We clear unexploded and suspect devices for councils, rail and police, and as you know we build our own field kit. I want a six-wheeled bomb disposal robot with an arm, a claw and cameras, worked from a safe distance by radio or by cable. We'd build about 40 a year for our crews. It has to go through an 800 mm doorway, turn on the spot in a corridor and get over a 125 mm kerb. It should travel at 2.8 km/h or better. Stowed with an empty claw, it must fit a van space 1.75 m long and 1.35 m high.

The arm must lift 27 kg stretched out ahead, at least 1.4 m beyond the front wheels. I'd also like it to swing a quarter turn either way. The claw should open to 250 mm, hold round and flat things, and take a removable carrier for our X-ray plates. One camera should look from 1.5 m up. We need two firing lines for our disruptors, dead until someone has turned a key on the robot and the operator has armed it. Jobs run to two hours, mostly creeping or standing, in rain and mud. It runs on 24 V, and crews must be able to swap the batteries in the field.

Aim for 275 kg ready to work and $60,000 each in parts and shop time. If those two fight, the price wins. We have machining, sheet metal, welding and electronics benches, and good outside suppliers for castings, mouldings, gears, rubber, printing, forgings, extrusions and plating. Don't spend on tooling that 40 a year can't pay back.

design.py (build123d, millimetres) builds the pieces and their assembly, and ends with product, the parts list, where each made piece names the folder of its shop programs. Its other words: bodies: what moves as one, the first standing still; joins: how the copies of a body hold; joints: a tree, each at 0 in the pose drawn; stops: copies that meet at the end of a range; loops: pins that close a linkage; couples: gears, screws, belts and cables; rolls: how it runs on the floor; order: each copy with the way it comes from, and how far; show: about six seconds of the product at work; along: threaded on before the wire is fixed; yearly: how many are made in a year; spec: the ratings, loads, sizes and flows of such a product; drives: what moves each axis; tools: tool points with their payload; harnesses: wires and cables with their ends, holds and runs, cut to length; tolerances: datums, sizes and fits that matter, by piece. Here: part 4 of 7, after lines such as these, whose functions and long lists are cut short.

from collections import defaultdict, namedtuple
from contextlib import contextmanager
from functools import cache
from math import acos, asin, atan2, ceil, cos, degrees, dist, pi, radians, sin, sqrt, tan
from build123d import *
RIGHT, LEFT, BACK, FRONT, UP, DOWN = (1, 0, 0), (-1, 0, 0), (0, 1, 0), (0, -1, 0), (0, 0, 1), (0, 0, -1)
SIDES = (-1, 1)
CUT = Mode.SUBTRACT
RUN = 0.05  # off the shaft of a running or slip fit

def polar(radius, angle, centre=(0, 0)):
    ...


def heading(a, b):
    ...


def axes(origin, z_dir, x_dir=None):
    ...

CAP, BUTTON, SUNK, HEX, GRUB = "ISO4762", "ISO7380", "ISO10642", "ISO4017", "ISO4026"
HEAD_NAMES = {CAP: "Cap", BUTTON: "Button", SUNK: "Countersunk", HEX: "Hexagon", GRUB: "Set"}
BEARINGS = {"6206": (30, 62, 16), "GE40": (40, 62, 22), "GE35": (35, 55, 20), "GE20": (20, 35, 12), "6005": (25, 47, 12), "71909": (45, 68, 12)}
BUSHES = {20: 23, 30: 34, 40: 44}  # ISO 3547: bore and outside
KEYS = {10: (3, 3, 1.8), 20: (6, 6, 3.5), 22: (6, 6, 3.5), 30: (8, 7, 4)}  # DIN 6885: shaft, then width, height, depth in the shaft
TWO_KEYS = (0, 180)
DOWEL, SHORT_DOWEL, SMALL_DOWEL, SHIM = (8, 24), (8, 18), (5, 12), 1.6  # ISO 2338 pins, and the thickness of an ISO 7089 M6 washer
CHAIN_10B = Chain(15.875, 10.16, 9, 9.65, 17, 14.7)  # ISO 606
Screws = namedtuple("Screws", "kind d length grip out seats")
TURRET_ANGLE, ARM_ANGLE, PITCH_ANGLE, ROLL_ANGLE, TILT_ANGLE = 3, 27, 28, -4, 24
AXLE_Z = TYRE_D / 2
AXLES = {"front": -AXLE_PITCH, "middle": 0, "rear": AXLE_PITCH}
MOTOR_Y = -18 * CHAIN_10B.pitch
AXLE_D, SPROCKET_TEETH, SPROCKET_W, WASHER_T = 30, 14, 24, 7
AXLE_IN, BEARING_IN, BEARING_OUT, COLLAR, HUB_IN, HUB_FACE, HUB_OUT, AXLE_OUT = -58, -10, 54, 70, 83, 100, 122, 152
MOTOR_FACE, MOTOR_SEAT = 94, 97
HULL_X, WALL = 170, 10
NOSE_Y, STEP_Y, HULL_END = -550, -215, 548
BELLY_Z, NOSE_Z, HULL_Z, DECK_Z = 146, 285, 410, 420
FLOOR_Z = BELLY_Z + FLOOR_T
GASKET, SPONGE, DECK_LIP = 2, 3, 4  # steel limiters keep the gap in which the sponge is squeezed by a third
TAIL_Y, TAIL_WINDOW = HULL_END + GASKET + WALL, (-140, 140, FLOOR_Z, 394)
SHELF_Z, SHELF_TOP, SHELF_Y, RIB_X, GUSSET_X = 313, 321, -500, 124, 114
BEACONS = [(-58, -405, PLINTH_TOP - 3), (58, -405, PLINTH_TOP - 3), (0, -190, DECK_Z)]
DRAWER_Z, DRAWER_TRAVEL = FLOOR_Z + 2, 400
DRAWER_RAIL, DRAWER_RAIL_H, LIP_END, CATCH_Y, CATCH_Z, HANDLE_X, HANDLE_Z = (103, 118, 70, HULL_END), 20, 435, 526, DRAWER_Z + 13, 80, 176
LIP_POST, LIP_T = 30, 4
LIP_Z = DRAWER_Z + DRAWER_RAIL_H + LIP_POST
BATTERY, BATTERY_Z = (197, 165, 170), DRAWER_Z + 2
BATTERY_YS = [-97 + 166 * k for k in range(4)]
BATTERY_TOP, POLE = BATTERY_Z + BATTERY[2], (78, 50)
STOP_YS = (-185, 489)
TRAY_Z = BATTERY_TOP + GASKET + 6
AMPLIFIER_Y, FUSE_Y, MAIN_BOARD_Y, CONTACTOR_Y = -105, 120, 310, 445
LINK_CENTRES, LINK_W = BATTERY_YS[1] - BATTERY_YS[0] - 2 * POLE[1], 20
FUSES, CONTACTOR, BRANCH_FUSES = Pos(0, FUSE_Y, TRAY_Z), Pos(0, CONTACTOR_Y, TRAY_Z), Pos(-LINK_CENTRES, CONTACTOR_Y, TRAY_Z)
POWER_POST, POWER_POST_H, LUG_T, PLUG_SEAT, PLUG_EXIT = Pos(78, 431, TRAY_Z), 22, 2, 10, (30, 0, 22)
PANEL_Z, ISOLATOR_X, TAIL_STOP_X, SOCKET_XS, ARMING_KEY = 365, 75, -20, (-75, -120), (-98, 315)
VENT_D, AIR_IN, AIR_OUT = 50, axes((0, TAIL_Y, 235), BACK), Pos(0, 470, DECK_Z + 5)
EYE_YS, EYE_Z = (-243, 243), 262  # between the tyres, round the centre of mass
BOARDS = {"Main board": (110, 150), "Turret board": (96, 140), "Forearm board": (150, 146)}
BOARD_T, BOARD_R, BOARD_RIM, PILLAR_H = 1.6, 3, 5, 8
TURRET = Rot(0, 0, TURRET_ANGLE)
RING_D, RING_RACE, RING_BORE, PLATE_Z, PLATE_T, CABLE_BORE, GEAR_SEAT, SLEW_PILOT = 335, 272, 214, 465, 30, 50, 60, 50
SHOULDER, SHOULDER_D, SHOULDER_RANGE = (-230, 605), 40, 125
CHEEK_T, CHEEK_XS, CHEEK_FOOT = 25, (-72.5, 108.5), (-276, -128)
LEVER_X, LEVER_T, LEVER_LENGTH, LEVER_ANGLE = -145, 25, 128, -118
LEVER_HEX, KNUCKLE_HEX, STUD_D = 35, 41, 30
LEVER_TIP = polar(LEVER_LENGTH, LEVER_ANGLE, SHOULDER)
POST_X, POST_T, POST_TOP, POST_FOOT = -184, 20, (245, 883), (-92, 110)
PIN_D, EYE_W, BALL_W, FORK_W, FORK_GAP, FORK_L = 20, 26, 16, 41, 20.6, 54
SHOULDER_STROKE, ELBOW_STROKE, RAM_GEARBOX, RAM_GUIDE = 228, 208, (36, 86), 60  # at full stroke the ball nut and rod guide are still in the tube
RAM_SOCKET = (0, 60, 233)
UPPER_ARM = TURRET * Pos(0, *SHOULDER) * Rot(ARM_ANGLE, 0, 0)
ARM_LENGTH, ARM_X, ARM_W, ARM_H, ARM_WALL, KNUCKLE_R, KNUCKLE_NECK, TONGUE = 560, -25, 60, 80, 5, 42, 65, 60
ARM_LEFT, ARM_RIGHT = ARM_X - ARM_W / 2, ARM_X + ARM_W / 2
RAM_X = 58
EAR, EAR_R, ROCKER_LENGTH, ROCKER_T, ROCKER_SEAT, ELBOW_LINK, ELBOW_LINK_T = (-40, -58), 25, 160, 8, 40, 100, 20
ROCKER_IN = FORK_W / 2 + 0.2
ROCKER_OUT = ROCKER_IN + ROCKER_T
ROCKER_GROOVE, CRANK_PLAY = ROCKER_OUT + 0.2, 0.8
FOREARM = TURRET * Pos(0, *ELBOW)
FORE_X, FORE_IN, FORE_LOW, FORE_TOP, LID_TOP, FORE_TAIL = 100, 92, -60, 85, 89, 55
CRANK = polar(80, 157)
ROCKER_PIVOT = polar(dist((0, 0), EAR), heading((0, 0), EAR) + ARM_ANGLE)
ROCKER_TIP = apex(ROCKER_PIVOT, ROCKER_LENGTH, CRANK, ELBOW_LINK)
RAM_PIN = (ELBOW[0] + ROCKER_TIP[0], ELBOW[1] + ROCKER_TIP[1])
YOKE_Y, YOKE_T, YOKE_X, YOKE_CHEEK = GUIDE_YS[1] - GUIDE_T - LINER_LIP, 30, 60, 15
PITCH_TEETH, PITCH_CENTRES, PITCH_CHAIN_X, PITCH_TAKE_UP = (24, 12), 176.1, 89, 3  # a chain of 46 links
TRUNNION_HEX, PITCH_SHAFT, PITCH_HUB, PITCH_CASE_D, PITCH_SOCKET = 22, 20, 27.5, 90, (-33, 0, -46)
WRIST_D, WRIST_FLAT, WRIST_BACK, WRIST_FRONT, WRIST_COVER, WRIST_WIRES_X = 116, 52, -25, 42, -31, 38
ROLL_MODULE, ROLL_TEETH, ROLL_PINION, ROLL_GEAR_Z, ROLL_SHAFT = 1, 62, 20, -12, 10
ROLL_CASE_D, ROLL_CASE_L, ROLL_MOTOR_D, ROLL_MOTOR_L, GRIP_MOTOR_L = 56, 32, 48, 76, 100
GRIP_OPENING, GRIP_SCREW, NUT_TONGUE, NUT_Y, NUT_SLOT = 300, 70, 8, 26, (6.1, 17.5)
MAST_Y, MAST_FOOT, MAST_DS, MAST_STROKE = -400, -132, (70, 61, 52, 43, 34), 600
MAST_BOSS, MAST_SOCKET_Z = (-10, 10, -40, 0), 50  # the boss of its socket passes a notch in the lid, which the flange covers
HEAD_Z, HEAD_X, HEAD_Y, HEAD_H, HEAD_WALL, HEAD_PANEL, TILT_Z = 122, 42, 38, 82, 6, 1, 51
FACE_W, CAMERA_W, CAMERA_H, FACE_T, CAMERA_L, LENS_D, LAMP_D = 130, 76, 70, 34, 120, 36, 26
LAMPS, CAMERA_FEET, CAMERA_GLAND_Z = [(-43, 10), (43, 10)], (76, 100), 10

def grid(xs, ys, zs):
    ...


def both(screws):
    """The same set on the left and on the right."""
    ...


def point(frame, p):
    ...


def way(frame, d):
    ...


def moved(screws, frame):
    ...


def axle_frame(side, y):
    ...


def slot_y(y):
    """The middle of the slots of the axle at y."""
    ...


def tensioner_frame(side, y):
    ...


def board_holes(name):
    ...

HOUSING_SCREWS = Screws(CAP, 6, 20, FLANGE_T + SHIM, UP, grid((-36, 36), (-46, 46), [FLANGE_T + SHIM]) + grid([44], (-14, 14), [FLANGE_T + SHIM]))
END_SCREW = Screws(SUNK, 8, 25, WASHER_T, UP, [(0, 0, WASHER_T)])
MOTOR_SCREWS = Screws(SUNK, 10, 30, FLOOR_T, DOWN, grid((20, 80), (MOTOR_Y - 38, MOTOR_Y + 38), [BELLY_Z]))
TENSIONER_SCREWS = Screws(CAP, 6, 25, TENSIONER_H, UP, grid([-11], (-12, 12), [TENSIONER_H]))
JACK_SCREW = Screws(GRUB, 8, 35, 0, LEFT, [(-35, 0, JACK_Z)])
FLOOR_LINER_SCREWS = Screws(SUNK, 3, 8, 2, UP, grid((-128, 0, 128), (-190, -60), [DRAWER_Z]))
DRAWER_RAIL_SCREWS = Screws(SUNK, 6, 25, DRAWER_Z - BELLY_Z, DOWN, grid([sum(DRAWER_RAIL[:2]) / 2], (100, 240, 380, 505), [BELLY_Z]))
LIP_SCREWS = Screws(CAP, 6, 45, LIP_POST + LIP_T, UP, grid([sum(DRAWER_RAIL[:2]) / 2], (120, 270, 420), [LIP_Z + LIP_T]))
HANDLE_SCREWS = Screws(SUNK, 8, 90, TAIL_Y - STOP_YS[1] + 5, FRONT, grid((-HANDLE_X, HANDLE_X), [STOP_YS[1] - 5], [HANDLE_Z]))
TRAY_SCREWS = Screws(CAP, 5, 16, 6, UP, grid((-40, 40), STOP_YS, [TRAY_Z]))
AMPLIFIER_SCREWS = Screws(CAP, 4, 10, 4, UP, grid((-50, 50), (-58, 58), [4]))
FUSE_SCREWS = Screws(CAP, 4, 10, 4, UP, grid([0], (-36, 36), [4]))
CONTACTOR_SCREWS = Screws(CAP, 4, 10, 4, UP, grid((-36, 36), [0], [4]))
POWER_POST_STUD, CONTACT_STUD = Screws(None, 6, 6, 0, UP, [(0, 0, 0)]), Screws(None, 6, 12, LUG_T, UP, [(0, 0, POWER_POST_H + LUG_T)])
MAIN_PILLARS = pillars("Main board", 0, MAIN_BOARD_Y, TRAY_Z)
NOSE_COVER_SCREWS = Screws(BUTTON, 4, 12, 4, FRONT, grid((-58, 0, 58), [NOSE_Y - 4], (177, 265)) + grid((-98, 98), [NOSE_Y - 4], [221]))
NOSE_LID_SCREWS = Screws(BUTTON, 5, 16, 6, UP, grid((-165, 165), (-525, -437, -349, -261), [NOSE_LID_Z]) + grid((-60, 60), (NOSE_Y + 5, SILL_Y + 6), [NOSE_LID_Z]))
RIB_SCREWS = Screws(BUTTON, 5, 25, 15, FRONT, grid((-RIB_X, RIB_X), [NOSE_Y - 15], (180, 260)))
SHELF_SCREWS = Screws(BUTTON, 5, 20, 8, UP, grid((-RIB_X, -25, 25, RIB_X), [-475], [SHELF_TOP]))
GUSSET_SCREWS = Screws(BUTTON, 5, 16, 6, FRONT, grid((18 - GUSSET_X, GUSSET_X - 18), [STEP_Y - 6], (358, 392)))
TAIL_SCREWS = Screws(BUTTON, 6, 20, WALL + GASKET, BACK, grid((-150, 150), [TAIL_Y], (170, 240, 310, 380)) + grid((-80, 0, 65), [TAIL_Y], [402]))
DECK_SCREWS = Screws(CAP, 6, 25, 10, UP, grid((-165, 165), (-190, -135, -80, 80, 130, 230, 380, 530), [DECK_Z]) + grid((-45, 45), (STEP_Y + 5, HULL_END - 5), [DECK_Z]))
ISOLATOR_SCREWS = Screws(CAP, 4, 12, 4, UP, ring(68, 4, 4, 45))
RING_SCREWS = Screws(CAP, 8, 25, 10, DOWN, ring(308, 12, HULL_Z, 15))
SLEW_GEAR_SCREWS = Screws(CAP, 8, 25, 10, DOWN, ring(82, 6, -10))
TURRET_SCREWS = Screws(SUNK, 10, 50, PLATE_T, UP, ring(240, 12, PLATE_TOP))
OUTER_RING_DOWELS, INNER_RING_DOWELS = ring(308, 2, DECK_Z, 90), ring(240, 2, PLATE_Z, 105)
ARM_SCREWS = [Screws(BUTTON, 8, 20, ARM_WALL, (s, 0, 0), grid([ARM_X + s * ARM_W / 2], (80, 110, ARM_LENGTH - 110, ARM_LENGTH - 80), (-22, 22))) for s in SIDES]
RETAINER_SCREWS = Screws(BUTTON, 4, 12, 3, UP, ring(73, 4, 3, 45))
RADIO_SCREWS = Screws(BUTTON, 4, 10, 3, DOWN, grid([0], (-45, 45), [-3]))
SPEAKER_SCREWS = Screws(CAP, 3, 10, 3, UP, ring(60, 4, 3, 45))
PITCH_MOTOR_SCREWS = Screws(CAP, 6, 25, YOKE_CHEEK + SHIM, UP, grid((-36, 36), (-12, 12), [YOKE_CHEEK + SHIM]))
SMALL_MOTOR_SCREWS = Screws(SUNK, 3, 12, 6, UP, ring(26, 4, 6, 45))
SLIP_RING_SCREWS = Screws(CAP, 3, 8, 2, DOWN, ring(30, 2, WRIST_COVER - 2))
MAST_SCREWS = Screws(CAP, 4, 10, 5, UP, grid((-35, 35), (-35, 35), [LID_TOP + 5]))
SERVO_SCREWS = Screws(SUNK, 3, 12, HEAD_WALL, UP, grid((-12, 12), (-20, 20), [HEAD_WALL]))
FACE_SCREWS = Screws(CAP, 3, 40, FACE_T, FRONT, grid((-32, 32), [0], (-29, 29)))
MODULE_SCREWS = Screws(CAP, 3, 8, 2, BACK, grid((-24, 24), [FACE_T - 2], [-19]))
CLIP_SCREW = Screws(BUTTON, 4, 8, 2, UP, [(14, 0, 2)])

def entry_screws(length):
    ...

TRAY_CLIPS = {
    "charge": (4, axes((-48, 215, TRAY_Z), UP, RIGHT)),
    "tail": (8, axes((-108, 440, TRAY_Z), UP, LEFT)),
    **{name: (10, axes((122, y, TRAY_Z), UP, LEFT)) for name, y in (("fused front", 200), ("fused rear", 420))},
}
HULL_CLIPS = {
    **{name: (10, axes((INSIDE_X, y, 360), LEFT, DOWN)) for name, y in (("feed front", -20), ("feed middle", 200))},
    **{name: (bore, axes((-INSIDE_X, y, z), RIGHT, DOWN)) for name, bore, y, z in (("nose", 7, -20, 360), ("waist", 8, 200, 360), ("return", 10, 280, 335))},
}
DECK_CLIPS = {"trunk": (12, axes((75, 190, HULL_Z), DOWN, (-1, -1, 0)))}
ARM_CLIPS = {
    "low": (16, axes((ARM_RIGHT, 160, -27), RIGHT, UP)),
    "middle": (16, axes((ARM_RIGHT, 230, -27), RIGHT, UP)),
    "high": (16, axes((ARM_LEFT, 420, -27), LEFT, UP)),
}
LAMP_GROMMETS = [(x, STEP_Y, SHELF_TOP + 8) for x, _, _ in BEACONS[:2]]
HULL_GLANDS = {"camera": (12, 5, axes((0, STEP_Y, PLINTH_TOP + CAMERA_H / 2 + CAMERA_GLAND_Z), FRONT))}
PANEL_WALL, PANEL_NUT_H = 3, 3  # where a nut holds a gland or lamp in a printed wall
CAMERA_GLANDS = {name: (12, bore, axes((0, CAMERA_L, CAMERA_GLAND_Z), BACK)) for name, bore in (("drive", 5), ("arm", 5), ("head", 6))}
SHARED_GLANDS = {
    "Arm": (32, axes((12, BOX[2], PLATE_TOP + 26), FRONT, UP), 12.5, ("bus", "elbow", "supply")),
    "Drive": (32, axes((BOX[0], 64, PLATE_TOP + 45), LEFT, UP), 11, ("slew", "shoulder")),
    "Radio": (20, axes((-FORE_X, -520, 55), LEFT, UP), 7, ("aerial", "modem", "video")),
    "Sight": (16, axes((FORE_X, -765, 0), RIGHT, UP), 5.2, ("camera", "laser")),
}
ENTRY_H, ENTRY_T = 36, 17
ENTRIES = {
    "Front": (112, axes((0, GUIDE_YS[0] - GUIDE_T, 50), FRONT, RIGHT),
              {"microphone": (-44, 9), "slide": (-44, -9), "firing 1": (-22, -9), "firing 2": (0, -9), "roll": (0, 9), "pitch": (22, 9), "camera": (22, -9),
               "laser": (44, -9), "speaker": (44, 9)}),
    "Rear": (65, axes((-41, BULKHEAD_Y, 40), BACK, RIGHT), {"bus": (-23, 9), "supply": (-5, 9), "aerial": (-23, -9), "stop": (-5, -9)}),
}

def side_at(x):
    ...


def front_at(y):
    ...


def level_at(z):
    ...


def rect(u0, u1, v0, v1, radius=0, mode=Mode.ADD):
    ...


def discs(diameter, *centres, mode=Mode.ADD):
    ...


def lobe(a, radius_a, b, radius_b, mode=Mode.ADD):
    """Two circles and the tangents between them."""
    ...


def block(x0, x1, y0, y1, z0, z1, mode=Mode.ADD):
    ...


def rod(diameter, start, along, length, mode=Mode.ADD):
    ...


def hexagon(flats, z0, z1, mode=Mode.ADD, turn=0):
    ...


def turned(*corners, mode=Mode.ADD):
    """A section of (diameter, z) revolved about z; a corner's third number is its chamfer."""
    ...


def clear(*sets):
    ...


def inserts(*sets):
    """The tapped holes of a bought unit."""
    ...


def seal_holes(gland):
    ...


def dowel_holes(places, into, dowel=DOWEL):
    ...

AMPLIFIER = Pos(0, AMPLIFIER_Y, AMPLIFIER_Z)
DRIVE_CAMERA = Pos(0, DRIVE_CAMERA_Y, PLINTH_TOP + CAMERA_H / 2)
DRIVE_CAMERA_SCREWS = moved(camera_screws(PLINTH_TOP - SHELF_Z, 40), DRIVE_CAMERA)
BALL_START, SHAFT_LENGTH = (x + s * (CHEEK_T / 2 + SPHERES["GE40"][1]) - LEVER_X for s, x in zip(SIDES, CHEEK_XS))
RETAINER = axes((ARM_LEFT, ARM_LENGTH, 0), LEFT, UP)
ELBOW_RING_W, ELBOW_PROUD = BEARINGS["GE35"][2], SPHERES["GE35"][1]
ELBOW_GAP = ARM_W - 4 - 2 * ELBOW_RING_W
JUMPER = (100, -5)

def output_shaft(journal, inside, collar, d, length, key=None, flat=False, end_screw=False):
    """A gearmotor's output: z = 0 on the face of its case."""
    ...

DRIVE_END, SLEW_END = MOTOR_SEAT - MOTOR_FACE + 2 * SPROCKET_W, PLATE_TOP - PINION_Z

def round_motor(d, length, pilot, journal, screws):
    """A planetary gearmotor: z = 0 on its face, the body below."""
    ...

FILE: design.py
def make_roll_motor():
    """A strain wave gear, then a flat motor with its brake and encoder."""
    with BuildPart() as part:
        turned((0, 2), (16 - RUN, 2, 0.3), (16 - RUN, 0), (ROLL_CASE_D, 0, 0.5), (ROLL_CASE_D, -ROLL_CASE_L, 0.5), (ROLL_MOTOR_D, -ROLL_CASE_L),
               (ROLL_MOTOR_D, -ROLL_MOTOR_L, 1), (0, -ROLL_MOTOR_L))
        rod(12.1, (0, 0, 2), DOWN, 14, CUT)
        inserts(SMALL_MOTOR_SCREWS)
    return part.part


def make_roll_output():
    return output_shaft(12, 12, 8, ROLL_SHAFT, 31, key=(9.5, 20))


def make_grip_motor():
    return round_motor(32, GRIP_MOTOR_L, 16, 11, SMALL_MOTOR_SCREWS)


def make_grip_screw():
    return output_shaft(11, 12, 8, 10, GRIP_SCREW)

def make_pitch_motor():
    """z along its output: a size 25 strain wave gear, a bevel stage, and the motor with its brake along +x."""
    with BuildPart() as part:
        turned((0, 0), (PITCH_CASE_D, 0, 0.5), (PITCH_CASE_D, PITCH_SOCKET[2], 2), (0, PITCH_SOCKET[2]))
        with BuildSketch():
            RectangleRounded(52, 52, 6)
        extrude(amount=-88)
        rod(46, (26, 0, -YOKE_X), RIGHT, 165)
        rod(30.1, (0, 0, 0), DOWN, 25, CUT)
        inserts(PITCH_MOTOR_SCREWS)
    return part.part


def make_pitch_output():
    return output_shaft(30, 25, PITCH_CHAIN_X - YOKE_X - PITCH_HUB, PITCH_SHAFT, PITCH_CHAIN_X - YOKE_X + 1, key=(3, 25, TWO_KEYS))


def make_head_servo():
    with BuildPart() as part:
        with BuildSketch():
            RectangleRounded(30, 52, 3)
        extrude(amount=-26)
        rod(12.1, (0, 0, 0), DOWN, 12, CUT)
        inserts(SERVO_SCREWS)
    return part.part


def make_head_output():
    return output_shaft(12, 12, 6.5, 10, 17, flat=True)


def actuator(eye, width, stroke):
    """From the rear eye along z, with the motor beside the tube on +y."""
    start, end = RAM_GEARBOX
    tube = end + stroke + RAM_GUIDE
    with BuildPart() as part:
        with BuildSketch(side_at(-width / 2)):
            discs(eye + 16)
            rect(-eye / 2 - 8, eye / 2 + 8, 0, start)
            discs(eye, mode=CUT)
        extrude(amount=width)
        with BuildPart() as gearbox:
            with BuildSketch(level_at(start)):
                lobe((0, 0), 32, RAM_SOCKET[:2], 32)
            extrude(amount=end - start)
            fillet(gearbox.edges().filter_by(Plane.XY), 4)
            with BuildSketch(level_at(start + 14)):  # the cover's seam
                lobe((0, 0), 33, RAM_SOCKET[:2], 33)
                lobe((0, 0), 31.2, RAM_SOCKET[:2], 31.2, mode=CUT)
            extrude(amount=1, mode=CUT)
            with BuildSketch(Plane(axes((0, RAM_SOCKET[1] + 32, end - 14), FRONT))):  # grease plug
                discs(13)
                discs(10, mode=CUT)
                RegularPolygon(2.5, 6, major_radius=False)
            extrude(amount=3, mode=CUT)
        turned((0, end), (48, end), (48, tube - 16), (50, tube - 16), (50, tube, 3), (0, tube))
        rod(58, (*RAM_SOCKET[:2], end), UP, 125)
        rod(50, RAM_SOCKET, DOWN, 22)  # brake
        rod(30.1, (0, 0, tube), DOWN, tube - end, CUT)
    return part.part


SHOULDER_RAM, ELBOW_RAM = dist(LEVER_TIP, POST_TOP), dist(SHOULDER, RAM_PIN)


def make_shoulder_actuator():
    return actuator(BEARINGS["GE20"][1], BALL_W, SHOULDER_STROKE)


def make_elbow_actuator():
    return actuator(BUSHES[SHOULDER_D], EYE_W - 0.4, ELBOW_STROKE)


def actuator_rod(bore, closed):
    """z = 0 at the pin of its fork. Drawn in, it ends ahead of the gearbox."""
    with BuildPart() as part:
        with BuildSketch(side_at(-FORK_W / 2)):
            discs(36)
            rect(-18, 18, -FORK_L, 0)
            discs(bore, mode=CUT)
        extrude(amount=FORK_W)
        block(-FORK_GAP / 2, FORK_GAP / 2, -20, 20, 10 - FORK_L, 20, CUT)
        rod(30, (0, 0, -FORK_L), DOWN, round(closed) - FORK_L - RAM_GEARBOX[1] - 2)
    return part.part


def make_shoulder_rod():
    return actuator_rod(PIN_D, SHOULDER_RAM - SHOULDER_STROKE)


def make_elbow_rod():
    return actuator_rod(BUSHES[PIN_D], ELBOW_RAM)


def mast_top(stage):
    return LID_TOP + 8 + 3 * stage if stage < 4 else HEAD_Z - 0.5


def keyed_tube(d, z0, z1, mode=Mode.ADD):
    with BuildSketch(level_at(z0), mode=Mode.PRIVATE) as section:
        discs(d)
        rect(-d, d, d / 2 - 1.5, d, mode=CUT)
    extrude(section.sketch, amount=z1 - z0, mode=mode)


def make_mast_stage(stage):
    """0 is the fixed tube with the motor in its foot; heights are the forearm's. Each stage's foot stops under the guide of the one before."""
    d, foot, top = MAST_DS[stage], MAST_FOOT + 30 + 3 * stage, mast_top(stage)
    with BuildPart() as part:
        if stage:
            keyed_tube(d, foot, top)
            keyed_tube(d + 3, foot, foot + 8)
            rod(d + 6, (0, 0, mast_top(stage - 1)), UP, top - mast_top(stage - 1))
        else:
            rod(d, (0, 0, MAST_FOOT), UP, top - MAST_FOOT)
            block(*MAST_BOSS, MAST_SOCKET_Z - 8, MAST_SOCKET_Z + 8)
            with BuildSketch(level_at(LID_TOP)):
                RectangleRounded(84, 92, 7)
            extrude(amount=5)
            clear(MAST_SCREWS)
        if stage < 4:
            keyed_tube(MAST_DS[stage + 1] + 0.2, foot + 2, top, CUT)
            keyed_tube(MAST_DS[stage + 1] + 3.2, foot + 2, foot + 11 + MAST_STROKE / 4, CUT)
        else:
            rod(10, (0, 0, top), DOWN, 13, CUT)
            rod(4, (0, 0, top - 6), RIGHT, d, CUT)
    return part.part


# ---------------------------------------------------------------- Bought: electrics
POLE_BOLTS = Screws(HEX, 6, 12, LUG_T, UP, grid((-POLE[0], POLE[0]), [POLE[1]], [BATTERY[2] + 6]))


def make_battery():
    """Plus is on -x."""
    with BuildPart() as part:
        with BuildSketch():
            RectangleRounded(*BATTERY[:2], 6)
        extrude(amount=BATTERY[2])
        for x, y, _ in POLE_BOLTS.seats:
            rod(18, (x, y, BATTERY[2]), UP, 4)
        inserts(POLE_BOLTS)
    return part.part


def make_amplifier():
    with BuildPart() as part:
        block(-56, 56, -64, 64, 0, 4)
        block(-44, 44, -52, 52, 4, 30)
        with Locations((0, 0, 34)), GridLocations(10, 0, 9, 1):
            Box(3, 104, 8)
        clear(AMPLIFIER_SCREWS)
    return part.part


FUSE_STUDS, ISOLATOR_STUDS, POST_H = [(-22, -14, 22), (-22, 14, 22), (22, 0, 22)], [(-12, 0, -30), (12, 0, -30)], 44
# Two copper links join the contactor's posts, SWITCHED and BATTERY, to the branch fuses; on the contactor a lug lies on each.
CONTACTOR_BOLTS, BRANCH_BOLTS = (Screws(HEX, 6, 12, grip, UP, grid([0], (-14, 14), [POST_H + grip])) for grip in (4, 2))


def make_fuse_block():
    with BuildPart() as part:
        block(-12, 12, -42, 42, 0, 4)
        block(-30, 30, -26, 26, 0, 18)
        for x, y, z in FUSE_STUDS:
            rod(14, (x, y, z), DOWN, 4)
            rod(6, (x, y, z), UP, 10)
        for y in (-14, 14):
            block(-10, 10, y - 6, y + 6, 18, 26)
        block(-9, 9, -3, 3, 18, 28)
        clear(FUSE_SCREWS)
    return part.part


def terminal_posts(bolts):
    for x, y, _ in bolts.seats:
        rod(14, (x, y, POST_H), DOWN, 4)
    inserts(bolts)


def make_contactor():
    with BuildPart() as part:
        with BuildSketch():
            SlotOverall(86, 22)
        extrude(amount=4)
        turned((0, 0), (54, 0), (54, POST_H - 4, 2), (0, POST_H - 4))
        terminal_posts(CONTACTOR_BOLTS)
        clear(CONTACTOR_SCREWS)
    return part.part


def make_branch_fuse_holder():
    with BuildPart() as part:
        block(-12, 12, -42, 42, 0, 4)
        block(-20, 20, -26, 26, 0, POST_H - 4)
        terminal_posts(BRANCH_BOLTS)
        clear(FUSE_SCREWS)
    return part.part


def make_terminal_boot(base):
    """Its collar is stretched by 1 over the terminal's base. z = 0 under the lug, whose lead leaves along x."""
    with BuildPart() as part:
        turned((0, -4), (base + 8, -4), (base + 8, 13, 2), (0, 13))
        turned((0, -4), (base - 1, -4), (base - 1, -0.5), (base + 5, -0.5), (base + 5, 11.5, 1), (0, 11.5), mode=CUT)
        with BuildSketch(side_at(0)):
            rect(-6, 6, -0.5, 10.5, 3)
        extrude(amount=base, mode=CUT)
    return part.part


def make_power_post():
    with BuildPart() as part:
        turned((0, -POWER_POST_STUD.length), (6, -POWER_POST_STUD.length, 0.5), (6, 0), (20, 0), (20, POWER_POST_H, 1), (0, POWER_POST_H))
        hexagon(22, 6, 16)
        inserts(CONTACT_STUD)
    return part.part


def make_contact_pin():
    """It clamps the lugs as a bolt does; z = 0 under its hexagon, which lifts the plug over their barrels."""
    with BuildPart() as part:
        turned((0, -CONTACT_STUD.length), (6, -CONTACT_STUD.length, 0.6), (6, 0), (8, 0), (8, 28, 1), (0, 28))
        hexagon(10, 0, PLUG_SEAT)
    return part.part


def make_power_plug():
    """In the frame of its pin."""
    with BuildPart() as part:
        turned((0, PLUG_SEAT), (22, PLUG_SEAT), (22, 33, 2), (0, 33))
        rod(16, PLUG_EXIT, LEFT, PLUG_EXIT[0])
        rod(8, (0, 0, 0), UP, 29, CUT)
    return part.part


def make_isolator():
    with BuildPart() as part:
        with BuildSketch():
            RectangleRounded(62, 62, 6)
        extrude(amount=4)
        turned((0, -26), (48, -26), (48, 0), (44, 0), (44, 14, 3), (0, 14))
        block(-24, 24, -5, 5, 14, 30)
        for x, y, z in ISOLATOR_STUDS:
            rod(14, (x, y, z), UP, 4)
            rod(6, (x, y, z), DOWN, 10)
        clear(ISOLATOR_SCREWS)
    return part.part


def panel_part(thread, depth, *outside):
    """A round fitting that screws into a panel at z = 0."""
    with BuildPart() as part:
        turned((0, -depth), (thread, -depth), (thread, 0), *outside)
    return part.part


def make_stop_button():
    return panel_part(22, 32, (30, 0), (30, 5, 1), (18, 5), (18, 12), (44, 12), (44, 17), (34, 23), (16, 26), (0, 26))


def make_arming_switch():
    """With its key out."""
    body = panel_part(22, 32, (29, 0), (29, 6, 1.5), (18, 6), (18, 12, 1), (0, 12))
    with BuildPart() as part:
        add(body)
        block(-4, 4, -1, 1, 4, 12, CUT)
    return part.part


def make_panel_socket():
    return panel_part(20, 18, (28, 0), (28, 4), (24, 4), (24, 8), (27, 8), (27, 22, 2), (0, 22))


def make_firing_socket():
    return panel_part(12, 14, (18, 0), (18, 3), (15, 3), (15, 12, 1.5), (0, 12))


def make_vent():
    """Air passes under the hood's skirt and over the stack, which keep rain and spray out."""
    with BuildPart() as part:
        turned((42, -16), (VENT_D, -16), (VENT_D, 0), (58, 0), (58, 3), (46, 3), (46, 12), (42, 12))
        with Locations((0, 0, 17.5)), PolarLocations(22, 4):
            Box(1.6, 2, 12)
        turned((0, 23), (66, 23), (66, 10), (70, 10), (70, 25, 1.5), (0, 25))
    return part.part


def make_beacon():
    return panel_part(12, 6, (28, 0), (28, 9), (24, 14), (14, 18), (0, 19))


def make_aerial():
    return panel_part(12, 10, (18, 0), (18, 12, 2), (10, 12), (10, 40), (7, 46), (6, 122, 2), (0, 122))


def make_microphone():
    return panel_part(12, 6, (32, 0), (32, 30, 4), (18, 30), (18, 28), (0, 28))


def make_laser_sight():
    with BuildPart() as part:
        turned((0, 0), (15.9, 0, 0.5), (15.9, 70), (20, 70), (20, 78, 1), (8, 78), (8, 76), (0, 76))
    return part.part


def make_speaker():
    with BuildPart() as part:
        with BuildSketch():
            RectangleRounded(52, 52, 4)
        extrude(amount=3)
        turned((0, 3), (48, 3), (30, 12), (30, 20), (0, 20))
        turned((0, 0), (44, 0), (0, 7), mode=CUT)
        clear(SPEAKER_SCREWS)
    return part.part


def make_radio(width, height, *lamps):
    with BuildPart() as part:
        block(-width / 2, width / 2, -62, 62, 0, height)
        fillet(part.edges(), 3)
        with Locations((-width / 2, 0, height / 2)), GridLocations(0, 12, 1, 9):
            Box(6, 6, height - 24, mode=CUT)
        block(5 - width / 2, width / 2 - 5, -62, -60, 8, height - 8, CUT)
        for x, z in lamps:
            rod(8, (x, -60, z), FRONT, 1.5)
            with Locations((x, -61.5, z)):
                Sphere(2.5)
        inserts(RADIO_SCREWS)
    return part.part


def make_camera_module():
    with BuildPart() as part:
        with BuildSketch(front_at(FACE_T - 2)):
            rect(-28, 28, -24, 24, 8)
        extrude(amount=2)
        block(-19, 19, FACE_T - 2, 82, -19, 21)
        rod(28, (0, 6, 0), BACK, FACE_T - 10)
        clear(MODULE_SCREWS)
    return part.part


def make_disc(d, thickness):
    with BuildPart() as part:
        turned((0, 0), (d, 0, 0.3), (d, thickness, 0.3), (0, thickness))
    return part.part


def board(name):
    with BuildPart() as part:
        with BuildSketch():
            RectangleRounded(*BOARDS[name], BOARD_R)
            discs(3.2, *board_holes(name), mode=CUT)
        extrude(amount=BOARD_T)
    return part.part


def make_main_board():
    return board("Main board")


def make_turret_board():
    return board("Turret board")


def make_forearm_board():
    return board("Forearm board")


def make_slewing_outer_ring():
    with BuildPart() as part:
        turned((RING_RACE, DECK_Z), (RING_D, DECK_Z, 1), (RING_D, PLATE_Z - 5, 2), (RING_RACE, PLATE_Z - 5), (RING_RACE, 451), (RING_RACE + 16, 443), (RING_RACE, 435))
        inserts(RING_SCREWS)
        dowel_holes(OUTER_RING_DOWELS, UP)
    return part.part


def make_slewing_inner_ring():
    race = RING_RACE - 0.2
    with BuildPart() as part:
        turned((RING_BORE, DECK_Z + 5), (race, DECK_Z + 5), (race, 435), (race + 16, 443), (race, 451), (race, PLATE_Z), (RING_BORE, PLATE_Z, 1))
        inserts(TURRET_SCREWS)
        dowel_holes(INNER_RING_DOWELS, DOWN)
    return part.part


def make_slip_ring():
    with BuildPart() as part:
        with BuildSketch():
            SlotOverall(38, 22)
        extrude(amount=-2)
        rod(22, (0, 0, 0), DOWN, 24)
        rod(8.1, (0, 0, 0), DOWN, 18, CUT)
        clear(moved(SLIP_RING_SCREWS, Pos(0, 0, -WRIST_COVER)))
    return part.part


def make_slip_ring_rotor():
    with BuildPart() as part:
        rod(8, (0, 0, -18), UP, 29)
    return part.part


# ---------------------------------------------------------------- Assembly, in the order of the work
# All screws are set in thread locker, which also seals the holes tapped through the hull; M10 screws are of class 10.9.
# Pressed seats of bought bearings, bushes and seals are drawn at their nominal size and toleranced as their makers ask (shafts k6)
PLACES, BODIES, FASTENERS = defaultdict(list), defaultdict(list, hull=[]), {}
JOINS, ORDER, NAMED, HOLDS = [], [], {}, {}
BENCHES, LINKS = [ORDER], [(Location(), "hull")]


@contextmanager
def link(frame, body):
    """Places and ways inside are in that frame, and the copies move with that body."""
    LINKS.append((frame, body))
    yield
    LINKS.pop()


def step(copies, source, travel, **how):
    frame = LINKS[-1][0]
    if "path" in how:
        how["path"] = [way(frame, move) for move in how["path"]]
    BENCHES[-1].append({"put": copies, **({"from": way(frame, source), "travel": travel} if source else {}), **how})


@contextmanager
def bench(name, source=None, travel=0, **how):
    """What is put inside is built aside, and then goes in as one."""
    BENCHES.append([])
    yield
    ORDER.append({"group": name, "steps": BENCHES.pop()})
    step(["@" + name], source, travel, **how)


def copy_of(piece, at=Location(), body=None):
    PLACES[piece].append(LINKS[-1][0] * at)
    name = f"{piece}-{len(PLACES[piece])}"
    BODIES[body or LINKS[-1][1]].append(name)
    return name


def put(piece, source=None, travel=0, at=Location(), body=None, join=(), **how):
    name = copy_of(piece, at, body)
    JOINS.extend([name, other, join[0]] for other in join[1:])
    step([name], source, travel, **how)
    return name


def drive_in(*sets, path=None):
    for s in sets:
        piece = f"{HEAD_NAMES[s.kind]} screw M{s.d}x{s.length}"
        FASTENERS[piece] = {"bought": f"{s.kind} M{s.d}x{s.length}", "finish": "zinc steel" if s.d >= 10 else "stainless steel"}
        screws = [copy_of(piece, axes(p, s.out)) for p in s.seats]
        if path:
            step(screws, None, 0, path=path)
        else:
            step(screws, s.out, s.length + 1)


def set_screw(length, seat, out, path=None):
    drive_in(Screws(GRUB, 4, length, 0, out, [seat]), path=path)


def fit_bearing(number, at, source, travel, housing, inner_body, outer_body=None):
    rings = [copy_of(f"Bearing {number} outer ring", at, outer_body), copy_of(f"Bearing {number} inner ring", at, inner_body)]
    JOINS.append([rings[0], housing, "press"])
    step(rings, source, travel)
    return rings[1]


def fit_keys(shaft, length, z, angles=(0,), onward=()):
    width, height, depth = KEYS[shaft]
    for angle in angles:
        put(f"Key {width}x{height}x{length}", at=Rot(0, 0, angle) * Pos(shaft / 2 - depth, 0, z), path=[(*polar(height, angle), 0), *onward])


def fit_bush(bore, length, at, housing, body=None):
    """Pressed in along z."""
    put(f"Bush {bore}x{length}", way(at, DOWN), length + 2, at, body, ("press", housing))


def fit_dowels(places, out, holder, dowel=DOWEL):
    pins = [copy_of("Dowel {}x{}".format(*dowel), axes(p, out) * Pos(0, 0, -dowel[1] / 2)) for p in places]
    JOINS.extend([pin, holder, "press"] for pin in pins)
    step(pins, out, dowel[1])


def drive_in_on_washers(screws):
    step([copy_of("Washer M6", axes(p, screws.out) * Pos(0, 0, -SHIM)) for p in screws.seats], screws.out, 5)
    drive_in(screws)


def fit_end_washer(at):
    put("End washer", way(at, UP), 4, at)
    drive_in(moved(END_SCREW, at))


def fit_unit(piece, at, screws, travel=15):
    put(piece, way(at, UP), travel, at)
    drive_in(moved(screws, at))


def fit_tensioner(at):
    fit_unit("Chain tensioner", at, TENSIONER_SCREWS)
    drive_in(moved(JACK_SCREW, at))


def place_cover(piece, seal, screws, vent=None):
    """The gasket and its limiters are stuck to the cover, so that none drops onto the electrics."""
    inward = tuple(-c for c in screws.out)
    with bench(piece.lower(), screws.out, 20):
        cover = put(piece)
        put(seal, inward, 10, join=("glue", cover))
        limiters = [copy_of(f"Limiter M{screws.d}", axes(p, screws.out) * Pos(0, 0, -screws.grip)) for p in screws.seats]
        JOINS.extend([cover, limiter, "glue"] for limiter in limiters)
        step(limiters, inward, 10)
        if vent:
            put("Vent", screws.out, 20, vent)
            fit_panel_nut(VENT_D, vent, screws.grip - GASKET)


def fit_cover(piece, seal, screws, vent=None, path=None):
    place_cover(piece, seal, screws, vent)
    drive_in(screws, path=path)


def fit_drive(case, output, at, setting, body, source=None, travel=0, **how):
    step([copy_of(case, at), copy_of(output, at * setting, body)], source, travel, **how)


def hold(name, copy, bore):
    """The cable passes along z of the bore's frame."""
    bore = LINKS[-1][0] * bore
    HOLDS[name] = {"by": copy, "at": tuple(bore.position), "along": way(bore, UP)}


def fit_hold(name, piece, at, travel, bore, join=()):
    hold(name, put(piece, way(at, UP), travel, at, join=join), at * bore)


def fit_entry(name):
    length, at, cables = ENTRIES[name]
    fit_unit(f"{name} cable entry", at, entry_screws(length))
    for cable, place in cables.items():
        hold(f"entry {cable}", f"{name} cable entry-1", at * Pos(*place, ENTRY_T / 2))


def fit_clips(where, clips):
    for name, (bore, at) in clips.items():
        fit_hold(f"{where} {name}", f"Cable clip {bore}", at, 5, axes((0, 0, bore / 2 + 2), BACK))
        drive_in(moved(CLIP_SCREW, at), path=[way(at, (0, 0, 25))])


def fit_glands(where, glands):
    for name, (d, bore, at) in glands.items():
        fit_hold(f"{where} {name}", f"Gland M{d} for {bore}", at, 10, Pos(0, 0, 8))


def fit_shared_glands(where, names):
    for name in names:
        at = SHARED_GLANDS[name][1]
        copy = put(f"{name} gland", way(at, UP), 10, at)
        for cable, (x, y, _) in seal_holes(name).items():
            hold(f"{where} {cable}", copy, at * Pos(x, y, 8))


def fit_panel_nut(d, at, wall=PANEL_WALL):
    put(f"Panel nut M{d}", way(at, DOWN), 15, at * Pos(0, 0, -wall - PANEL_NUT_H))


def fit_board(name, posts, at):
    step([copy_of("Board pillar", Pos(p)) for p in posts.seats], UP, 8)
    put(name, UP, 20, at * Pos(0, 0, PILLAR_H))
    drive_in(moved(posts, Pos(0, 0, PILLAR_H + BOARD_T))._replace(kind=CAP, length=6), path=[(0, 0, 40)])


def fit_camera(name, at, source, travel):
    frame, body = LINKS[-1]
    with bench(f"{name} camera", source, travel), link(frame * at, body):
        face = put("Camera face")
        put("Camera window", FRONT, 6, axes((0, 4, 0), FRONT), join=("glue", face))
        for x, z in LAMPS:
            put("Camera lamp", FRONT, 26, axes((x, 24, z), FRONT), join=("glue", face))
        NAMED[name, "camera"] = (put("Camera module", BACK, 30), frame * at)
        drive_in(MODULE_SCREWS)
        case = put("Camera case", BACK, 55, join=("glue", face))  # flange sealant, which only seals
        drive_in(FACE_SCREWS)
        fit_glands(name, {"gland": CAMERA_GLANDS[name]})
        put("Small grommet" if name == "head" else "Blanking plug", LEFT, 10, axes((-CAMERA_W / 2, *JUMPER), LEFT), join=("snap", case))


SIDE_NAMES = {-1: "left", 1: "right"}
CHAIN_RUNS = {"Front": (0, MOTOR_Y, AXLES["front"]), "Middle": (1, MOTOR_Y, 0), "Rear": (0, 0, AXLES["rear"])}  # lane, from, to


def weld_hull():
    floor = put("Hull floor")  # MIG fillets inside
    sides = [put("Hull side", (s, 0, 0), 30, Pos((s - 1) * (HULL_X - WALL / 2), 0, 0), join=("weld", floor)) for s in SIDES]
    put("Nose wall", FRONT, 30, join=("weld", floor, *sides))
    put("Tail frame", BACK, 30, join=("weld", floor, *sides))
    bulkhead = put("Hull bulkhead", FRONT, 30, join=("weld", *sides))
    put("Hull sill", join=("weld", bulkhead, *sides), path=[(0, -30, 0), (0, 0, 30)])
    put("Amplifier shelf", UP, 80, join=("weld", bulkhead))


def line_floor():
    put("Floor liner", turn={"at": (0, STEP_Y, FLOOR_Z), "axis": RIGHT, "angle": 25}, path=[(0, 200, 95), (0, 0, 200)])
    drive_in(FLOOR_LINER_SCREWS, path=[(0, 0, 30), (0, 300, 0), (0, 0, 250)])


def fit_axle(side, name):
    wheel = f"{SIDE_NAMES[side]} {name} wheel"
    with link(axle_frame(side, AXLES[name]), wheel):
        with bench(f"{SIDE_NAMES[side]} {name} hub", UP, 20):
            housing = put("Axle housing", body="hull")
            rings = [fit_bearing("6206", Pos(0, 0, BEARING_IN), DOWN, 25, housing, wheel, "hull")]
            put("Axle inner spacer", UP, 80, Pos(0, 0, BEARING_IN + 16))
            rings.append(fit_bearing("6206", Pos(0, 0, BEARING_OUT), UP, 30, housing, wheel, "hull"))
            put("Axle seal", UP, 10, Pos(0, 0, COLLAR + 4), "hull", ("press", housing))
        with link(Location(), "hull"):  # the flange lies on non-setting sealant
            drive_in_on_washers(moved(HOUSING_SCREWS, axle_frame(side, slot_y(AXLES[name]))))
            fit_tensioner(tensioner_frame(side, AXLES[name]))
        put("Axle", UP, 145, join=("press", *rings))
        fit_keys(AXLE_D, 45, AXLE_IN + 2, TWO_KEYS, [(0, 0, -60), (250, 0, 0)])
        NAMED[side, name, 0] = put("Wheel sprocket", DOWN, 50, Pos(0, 0, AXLE_IN + SPROCKET_W))
        NAMED[side, name, 1] = put("Wheel sprocket" if name == "middle" else "Sprocket spacer", DOWN, 26, Pos(0, 0, AXLE_IN))
        fit_end_washer(axes((0, 0, AXLE_IN), DOWN))
        fit_keys(AXLE_D, 28, HUB_IN + 3, TWO_KEYS)
        put("Wheel hub", UP, 72)
        put("Washer M20", UP, 32, Pos(0, 0, HUB_OUT))
        put("Lock nut M20", UP, 30, Pos(0, 0, HUB_OUT + 3))


def fit_wheel_drive(side):
    name, output = f"{SIDE_NAMES[side]} drive", axes((side * MOTOR_FACE, MOTOR_Y, AXLE_Z), (side, 0, 0), UP)
    with bench(name, path=[(0, 0, 140)]):
        case = copy_of("Drive motor", Pos(0, MOTOR_Y, AXLE_Z) * Rot(0, 90 - 90 * side, 0))
        with link(output, name):
            step([case, copy_of("Drive output")], None, 0)
            fit_keys(AXLE_D, 45, 4, TWO_KEYS)
            for lane in (1, 0):
                NAMED[side, "motor", lane] = put("Wheel sprocket", UP, 50, axes((0, 0, DRIVE_END - lane * SPROCKET_W), DOWN, RIGHT))
            fit_end_washer(Pos(0, 0, DRIVE_END))
    drive_in(both(MOTOR_SCREWS)[side > 0])
    for run, (lane, y0, y1) in CHAIN_RUNS.items():
        x = MOTOR_FACE + DRIVE_END - lane * SPROCKET_W - CHAIN_10B.tooth / 2
        put(f"{run} chain", at=axes((side * x, min(y0, y1), AXLE_Z), RIGHT, BACK), in_place="wound")
    for y in EYE_YS:
        with link(axes((side * HULL_X, y, EYE_Z), (side, 0, 0), UP), "hull"):
            put("Lifting eye", UP, 25)
            put("Nut M12", at=axes((0, 0, -WALL), DOWN), path=[(0, 0, -15), (5, 60 * side, 0), (170, 0, 0)])


ISOLATOR = axes((ISOLATOR_X, TAIL_Y, PANEL_Z), BACK, RIGHT)
END_POLES = [(-POLE[0], y + POLE[1] * (-1) ** k, BATTERY_TOP + 4) for k, y in enumerate(BATTERY_YS)]
LINK_SEATS = [Pos(POLE[0], (BATTERY_YS[k] + BATTERY_YS[k + 1]) / 2, BATTERY_TOP + 4) for k in (0, 2)]
# Each lug under a boot: its unit, the terminal's base, and its seat, with x the way that its lead leaves
LUGS = {
    "front plus": ("Battery-1", 18, axes(END_POLES[0], UP, (-0.8, 1, 0))),
    "front minus": ("Battery-2", 18, axes(END_POLES[1], UP, BACK)),
    "rear plus": ("Battery-3", 18, axes(END_POLES[2], UP, FRONT)),
    **{name: ("Fuse block-1", 14, FUSES * axes(stud, UP, out)) for name, stud, out in zip(("front fuse", "rear fuse", "fused"), FUSE_STUDS, (LEFT, LEFT, RIGHT))},
    **{name: ("Isolator-1", 14, ISOLATOR * axes(stud, DOWN, out)) for name, stud, out in zip(("isolator out", "isolator in"), ISOLATOR_STUDS, (LEFT, BACK))},
}
# The pins on which the amplifier's return and feed are plugged
CONTACT_PINS = [Pos(0, 0, LUG_T) * axes(END_POLES[3], UP, (-1, -0.5, 0)), POWER_POST * axes(CONTACT_STUD.seats[0], UP, (0.4, -1, 0))]


def build_drawer():
    pan = put("Battery tray")
    for y in STOP_YS:
        put("Battery stop", UP, 30, Pos(0, y - STOP_YS[0], 0), join=("weld", pan))  # TIG
    step([copy_of("Drawer standoff", axes((x, TAIL_Y - WALL, z), FRONT)) for x, _, z in HANDLE_SCREWS.seats], BACK, 50)
    place_cover("Tail plate", "Tail gasket", TAIL_SCREWS, AIR_IN)
    put("Drawer handle", BACK, 10)
    drive_in(HANDLE_SCREWS, path=[(0, -100, 0), (0, 0, 250)])
    frames = [Pos(0, y, BATTERY_Z) * Rot(0, 0, 180 * k) for k, y in enumerate(BATTERY_YS)]
    for at in frames:
        put("Battery", UP, 180, at)
    links = [put("Battery link", UP, 20, at) for at in LINK_SEATS]
    drive_in(*[moved(POLE_BOLTS, at) for at in frames[:3]], moved(POLE_BOLTS._replace(seats=POLE_BOLTS.seats[:1]), frames[3]))
    for at, bar in zip(LINK_SEATS, links):
        put("Link cover", UP, 20, at, join=("snap", bar))
    with bench("electronics", UP, 30):
        tray = put("Electronics tray")
        put("Battery pad", DOWN, 10, join=("glue", tray))
        fit_unit("Fuse block", FUSES, FUSE_SCREWS)
        fit_unit("Contactor", CONTACTOR, CONTACTOR_SCREWS)
        fit_unit("Branch fuse holder", BRANCH_FUSES, FUSE_SCREWS)
        for _, y, _ in CONTACTOR_BOLTS.seats:
            put("Battery link", UP, 10, CONTACTOR * Pos(-LINK_CENTRES / 2, y, POST_H) * Rot(0, 0, 90))
        drive_in(moved(CONTACTOR_BOLTS, CONTACTOR), moved(BRANCH_BOLTS, BRANCH_FUSES))
        fit_board("Main board", MAIN_PILLARS, Pos(0, MAIN_BOARD_Y, TRAY_Z))
        put("Power post", UP, 10, POWER_POST)
        fit_clips("tray", TRAY_CLIPS)
    drive_in(TRAY_SCREWS)
    step([copy_of("Contact pin", at) for at in CONTACT_PINS], UP, 15)
    fit_unit("Isolator", ISOLATOR, ISOLATOR_SCREWS, 45)
    for piece, x in zip(("Stop button", "Charge socket", "Tether socket"), (TAIL_STOP_X, *SOCKET_XS)):
        put(piece, BACK, 35, axes((x, TAIL_Y, PANEL_Z), BACK))
    put("Arming switch", BACK, 35, axes((ARMING_KEY[0], TAIL_Y, ARMING_KEY[1]), BACK))
    for terminal, base, at in LUGS.values():
        put(f"Terminal boot {base}", way(at, UP), 16, at, join=("press", terminal))


def fit_supply():
    """To change batteries: open the isolator; through the deck hatch pull the two power plugs and the plugs of Trunk and Hull front, all by hand, and lift
    their leads out; take out the tail's screws and pull as far as the catch. Set the drawer on a trolley, draw the catch, and it comes right out.
    No lead of the hull is clipped to it, and every terminal that stays live has a boot or cover."""
    for side, screws in zip(SIDES, both(LIP_SCREWS)):
        rail, lip = (Pos(0, 0, (1 - side) * middle) * Rot(0, 90 - 90 * side, 0) for middle in (DRAWER_Z + DRAWER_RAIL_H / 2, LIP_Z + LIP_T / 2))
        put("Drawer rail", BACK, 490, rail)
        step([copy_of("Lip post", Pos(x, y, LIP_Z - LIP_POST)) for x, y, _ in screws.seats], UP, 250)
        put("Drawer lip", UP, 250, lip)
    drive_in(*both(DRAWER_RAIL_SCREWS), *both(LIP_SCREWS))
    fit_unit("Traction amplifier", AMPLIFIER, AMPLIFIER_SCREWS, 70)
    with bench("battery drawer", BACK, 780):
        build_drawer()
    drive_in(TAIL_SCREWS)
    put("Drawer catch", at=axes((DRAWER_RAIL[1], CATCH_Y, CATCH_Z), RIGHT), path=[(28, 0, 0), (0, 0, 140), (0, -12, 0), (0, 0, 120)])
    for k, at in enumerate(CONTACT_PINS, 1):
        put("Power plug", UP, 20, at, join=("press", f"Contact pin-{k}"))
    fit_clips("hull", HULL_CLIPS)
    fit_glands("hull", HULL_GLANDS)
    for k, at in enumerate(LAMP_GROMMETS, 1):
        fit_hold(f"hull lamp {k}", "Lamp grommet", axes(at, FRONT), 15, Pos(0, 0, -WALL / 2), ("snap", "Hull bulkhead-1"))

def close_hull():
    fit_cover("Nose lid", "Lid gasket", NOSE_LID_SCREWS)
    fit_cover("Nose cover", "Nose gasket", NOSE_COVER_SCREWS)
    for x in (-2 * RIB_X, 0):
        put("Nose rib", FRONT, 120, Pos(x, 0, 0))
    with bench("camera shelf", FRONT, 360):
        shelf = put("Camera shelf")
        for s in SIDES:
            gusset = put("Gusset", UP, 20, Pos((s - 1) * GUSSET_X, 0, 0), join=("weld", shelf))
            put("Gusset foot", (-s, 0, 0), 10, Pos((s - 1) * (GUSSET_X - 18), 0, 0), join=("weld", gusset))
        put("Shelf block", DOWN, 20)
        drive_in(SHELF_SCREWS._replace(seats=SHELF_SCREWS.seats[1:3]))
        with bench("plinth", UP, 110):
            put("Camera plinth")
            for at in BEACONS[:2]:
                put("Warning lamp", UP, 10, Pos(at))
                fit_panel_nut(12, Pos(at))
        fit_camera("drive", DRIVE_CAMERA, UP, 90)
        drive_in(DRIVE_CAMERA_SCREWS)
    drive_in(RIB_SCREWS, SHELF_SCREWS._replace(seats=SHELF_SCREWS.seats[::3]), GUSSET_SCREWS)
    with bench("deck", UP, 30):
        put("Deck")
        fit_unit("Slew gear", Pos(0, 0, DECK_Z), SLEW_GEAR_SCREWS)
        with bench("slewing bearing", UP, 50):  # each ring lies on an anvil while its dowels are pressed in
            fit_drive("Slewing outer ring", "Slewing inner ring", Location(), TURRET, "turret")
            fit_dowels(OUTER_RING_DOWELS, DOWN, "Slewing outer ring-1")
            with link(TURRET, "turret"):
                fit_dowels(INNER_RING_DOWELS, UP, "Slewing inner ring-1")
        drive_in(RING_SCREWS)
        put("Warning lamp", UP, 10, Pos(BEACONS[2]))
        fit_clips("deck", DECK_CLIPS)
    drive_in(DECK_SCREWS)
    JOINS.extend(["Deck-1", wall, "glue"] for wall in ("Hull side-1", "Hull side-2", "Hull bulkhead-1", "Tail frame-1"))  # flange sealant, which only seals


SHOULDER_SHAFT = axes((LEVER_X, *SHOULDER), RIGHT, (0, *polar(1, ARM_ANGLE)))
SHOULDER_ACTUATOR = axes((POST_X, *LEVER_TIP), (0, *polar(1, heading(LEVER_TIP, POST_TOP))), LEFT)
ELBOW_ACTUATOR = axes((RAM_X, *SHOULDER), (0, *polar(1, heading(SHOULDER, RAM_PIN))), RIGHT)
ROCKER, ROCKER_LINK = (FOREARM * axes((RAM_X, *a), RIGHT, (0, *polar(1, heading(a, b)))) for a, b in ((ROCKER_PIVOT, ROCKER_TIP), (ROCKER_TIP, CRANK)))


def meshed(toward, gear_angle, teeth, pinion):
    """The angle of a pinion that stands in that direction from its gear."""
    return toward + 180 + 180 / pinion + (toward - gear_angle) * teeth / pinion


def fit_elbow_drive():
    with link(ROCKER, "elbow rocker"):
        put("Rocker stud", UP, 65, body="upper arm", join=("press", "Elbow knuckle-1"))
        with bench("rocker", UP, 70):
            hub = put("Rocker sleeve")
            for s in SIDES:
                put("Elbow rocker", (0, 0, s), 15, Pos(0, 0, min(s * ROCKER_IN, s * ROCKER_OUT)), join=("press", hub))
                fit_bush(STUD_D, 20, axes((0, 0, s * (ROCKER_OUT - 0.5)), (0, 0, -s)), hub)
        put("Retaining ring 30", UP, 5, Pos(0, 0, ROCKER_GROOVE + RUN), "upper arm")
    with link(TURRET * ELBOW_ACTUATOR, "elbow actuator"):
        with bench("elbow drive", RIGHT, 85, turn={"at": point(TURRET, (RAM_X, *SHOULDER)), "axis": way(TURRET, RIGHT), "angle": 10}):
            fit_drive("Elbow actuator", "Elbow rod", Location(), Pos(0, 0, ELBOW_RAM), "elbow rod")
            fit_bush(SHOULDER_D, 25, axes((12.5, 0, 0), LEFT), "Elbow actuator-1")
            for s in SIDES:
                fit_bush(PIN_D, 10, axes((s * FORK_W / 2, 0, ELBOW_RAM), (-s, 0, 0)), "Elbow rod-1", "elbow rod")
    with link(ROCKER_LINK, "elbow link"), bench("elbow link", RIGHT, 45):
        bar = put("Elbow link", at=Pos(0, 0, -ELBOW_LINK_T / 2))
        for x in (0, ELBOW_LINK):
            fit_bush(PIN_D, ELBOW_LINK_T, axes((x, 0, ELBOW_LINK_T / 2), DOWN), bar)
    with link(ROCKER * Pos(ROCKER_LENGTH, 0, 0), "elbow rocker"):
        put("Rocker pin", DOWN, 70, join=("glue", "Elbow rocker-1", "Elbow rocker-2"))  # retaining compound
        put("Retaining ring 20", UP, 5, Pos(0, 0, ROCKER_GROOVE + RUN))


def build_upper_arm():
    with link(UPPER_ARM, "upper arm"):
        tube = put("Arm tube")
        put("Shoulder knuckle", FRONT, TONGUE + 5, join=("glue", tube))
        knuckle_copy = put("Elbow knuckle", BACK, TONGUE + 5, join=("glue", tube))
        drive_in(*ARM_SCREWS)
        fit_clips("arm", ARM_CLIPS)
    with link(UPPER_ARM * RETAINER, "upper arm"):
        NAMED["elbow rings"] = [fit_bearing("GE35", Pos(0, 0, 4 - ARM_W), UP, 80, knuckle_copy, "forearm")]
        put("Elbow outer spacer", UP, 70, Pos(0, 0, -ELBOW_RING_W - ELBOW_GAP))
        put("Elbow inner spacer", UP, 70, Pos(0, 0, ELBOW_PROUD - ELBOW_RING_W - ELBOW_GAP), "forearm")
        NAMED["elbow rings"].append(fit_bearing("GE35", Pos(0, 0, -ELBOW_RING_W), UP, 30, knuckle_copy, "forearm"))
        fit_unit("Elbow retainer", Location(), RETAINER_SCREWS)
    with link(TURRET * SHOULDER_SHAFT, "upper arm"):
        put("Shoulder shaft", DOWN, 190, join=("press", "Shoulder knuckle-1"))
        put("Shoulder ring", DOWN, 95, Pos(0, 0, ARM_LEFT - LEVER_X - 5))
        for x in (ARM_RIGHT, ARM_RIGHT + 20):
            put("Shoulder spacer", UP, 115, Pos(0, 0, x - LEVER_X))
        fit_elbow_drive()
        put("Shoulder spacer", UP, 50, Pos(0, 0, RAM_X + EYE_W / 2 - LEVER_X))
        put("Shoulder ring", UP, 30, Pos(0, 0, RAM_X + EYE_W / 2 + 20 - LEVER_X))
    for side, x in zip(SIDES, CHEEK_XS):
        with bench(f"{SIDE_NAMES[side]} cheek", (side, 0, 0), 90):
            cheek = put(f"{SIDE_NAMES[side].title()} cheek")
            inner = fit_bearing("GE40", axes((x + side * CHEEK_T / 2, *SHOULDER), (-side, 0, 0)), (side, 0, 0), 30, cheek, "upper arm")
        JOINS.append([inner, "Shoulder shaft-1", "glue"])  # retaining compound
    with link(TURRET * SHOULDER_SHAFT, "upper arm"):
        put("Lever spacer", DOWN, 70, Pos(0, 0, LEVER_T))
        with bench("lever", DOWN, 30), link(TURRET * SHOULDER_SHAFT * Rot(0, 0, LEVER_ANGLE - ARM_ANGLE), "upper arm"):
            lever = put("Shoulder lever", join=("press", "Shoulder shaft-1"))
            put("Lever stud", DOWN, 30, axes((LEVER_LENGTH, 0, 0), DOWN), join=("press", lever))
            fit_end_washer(Pos(LEVER_LENGTH, 0, LEVER_T))
        fit_end_washer(axes((0, 0, 0), DOWN))
        fit_end_washer(Pos(0, 0, SHAFT_LENGTH))
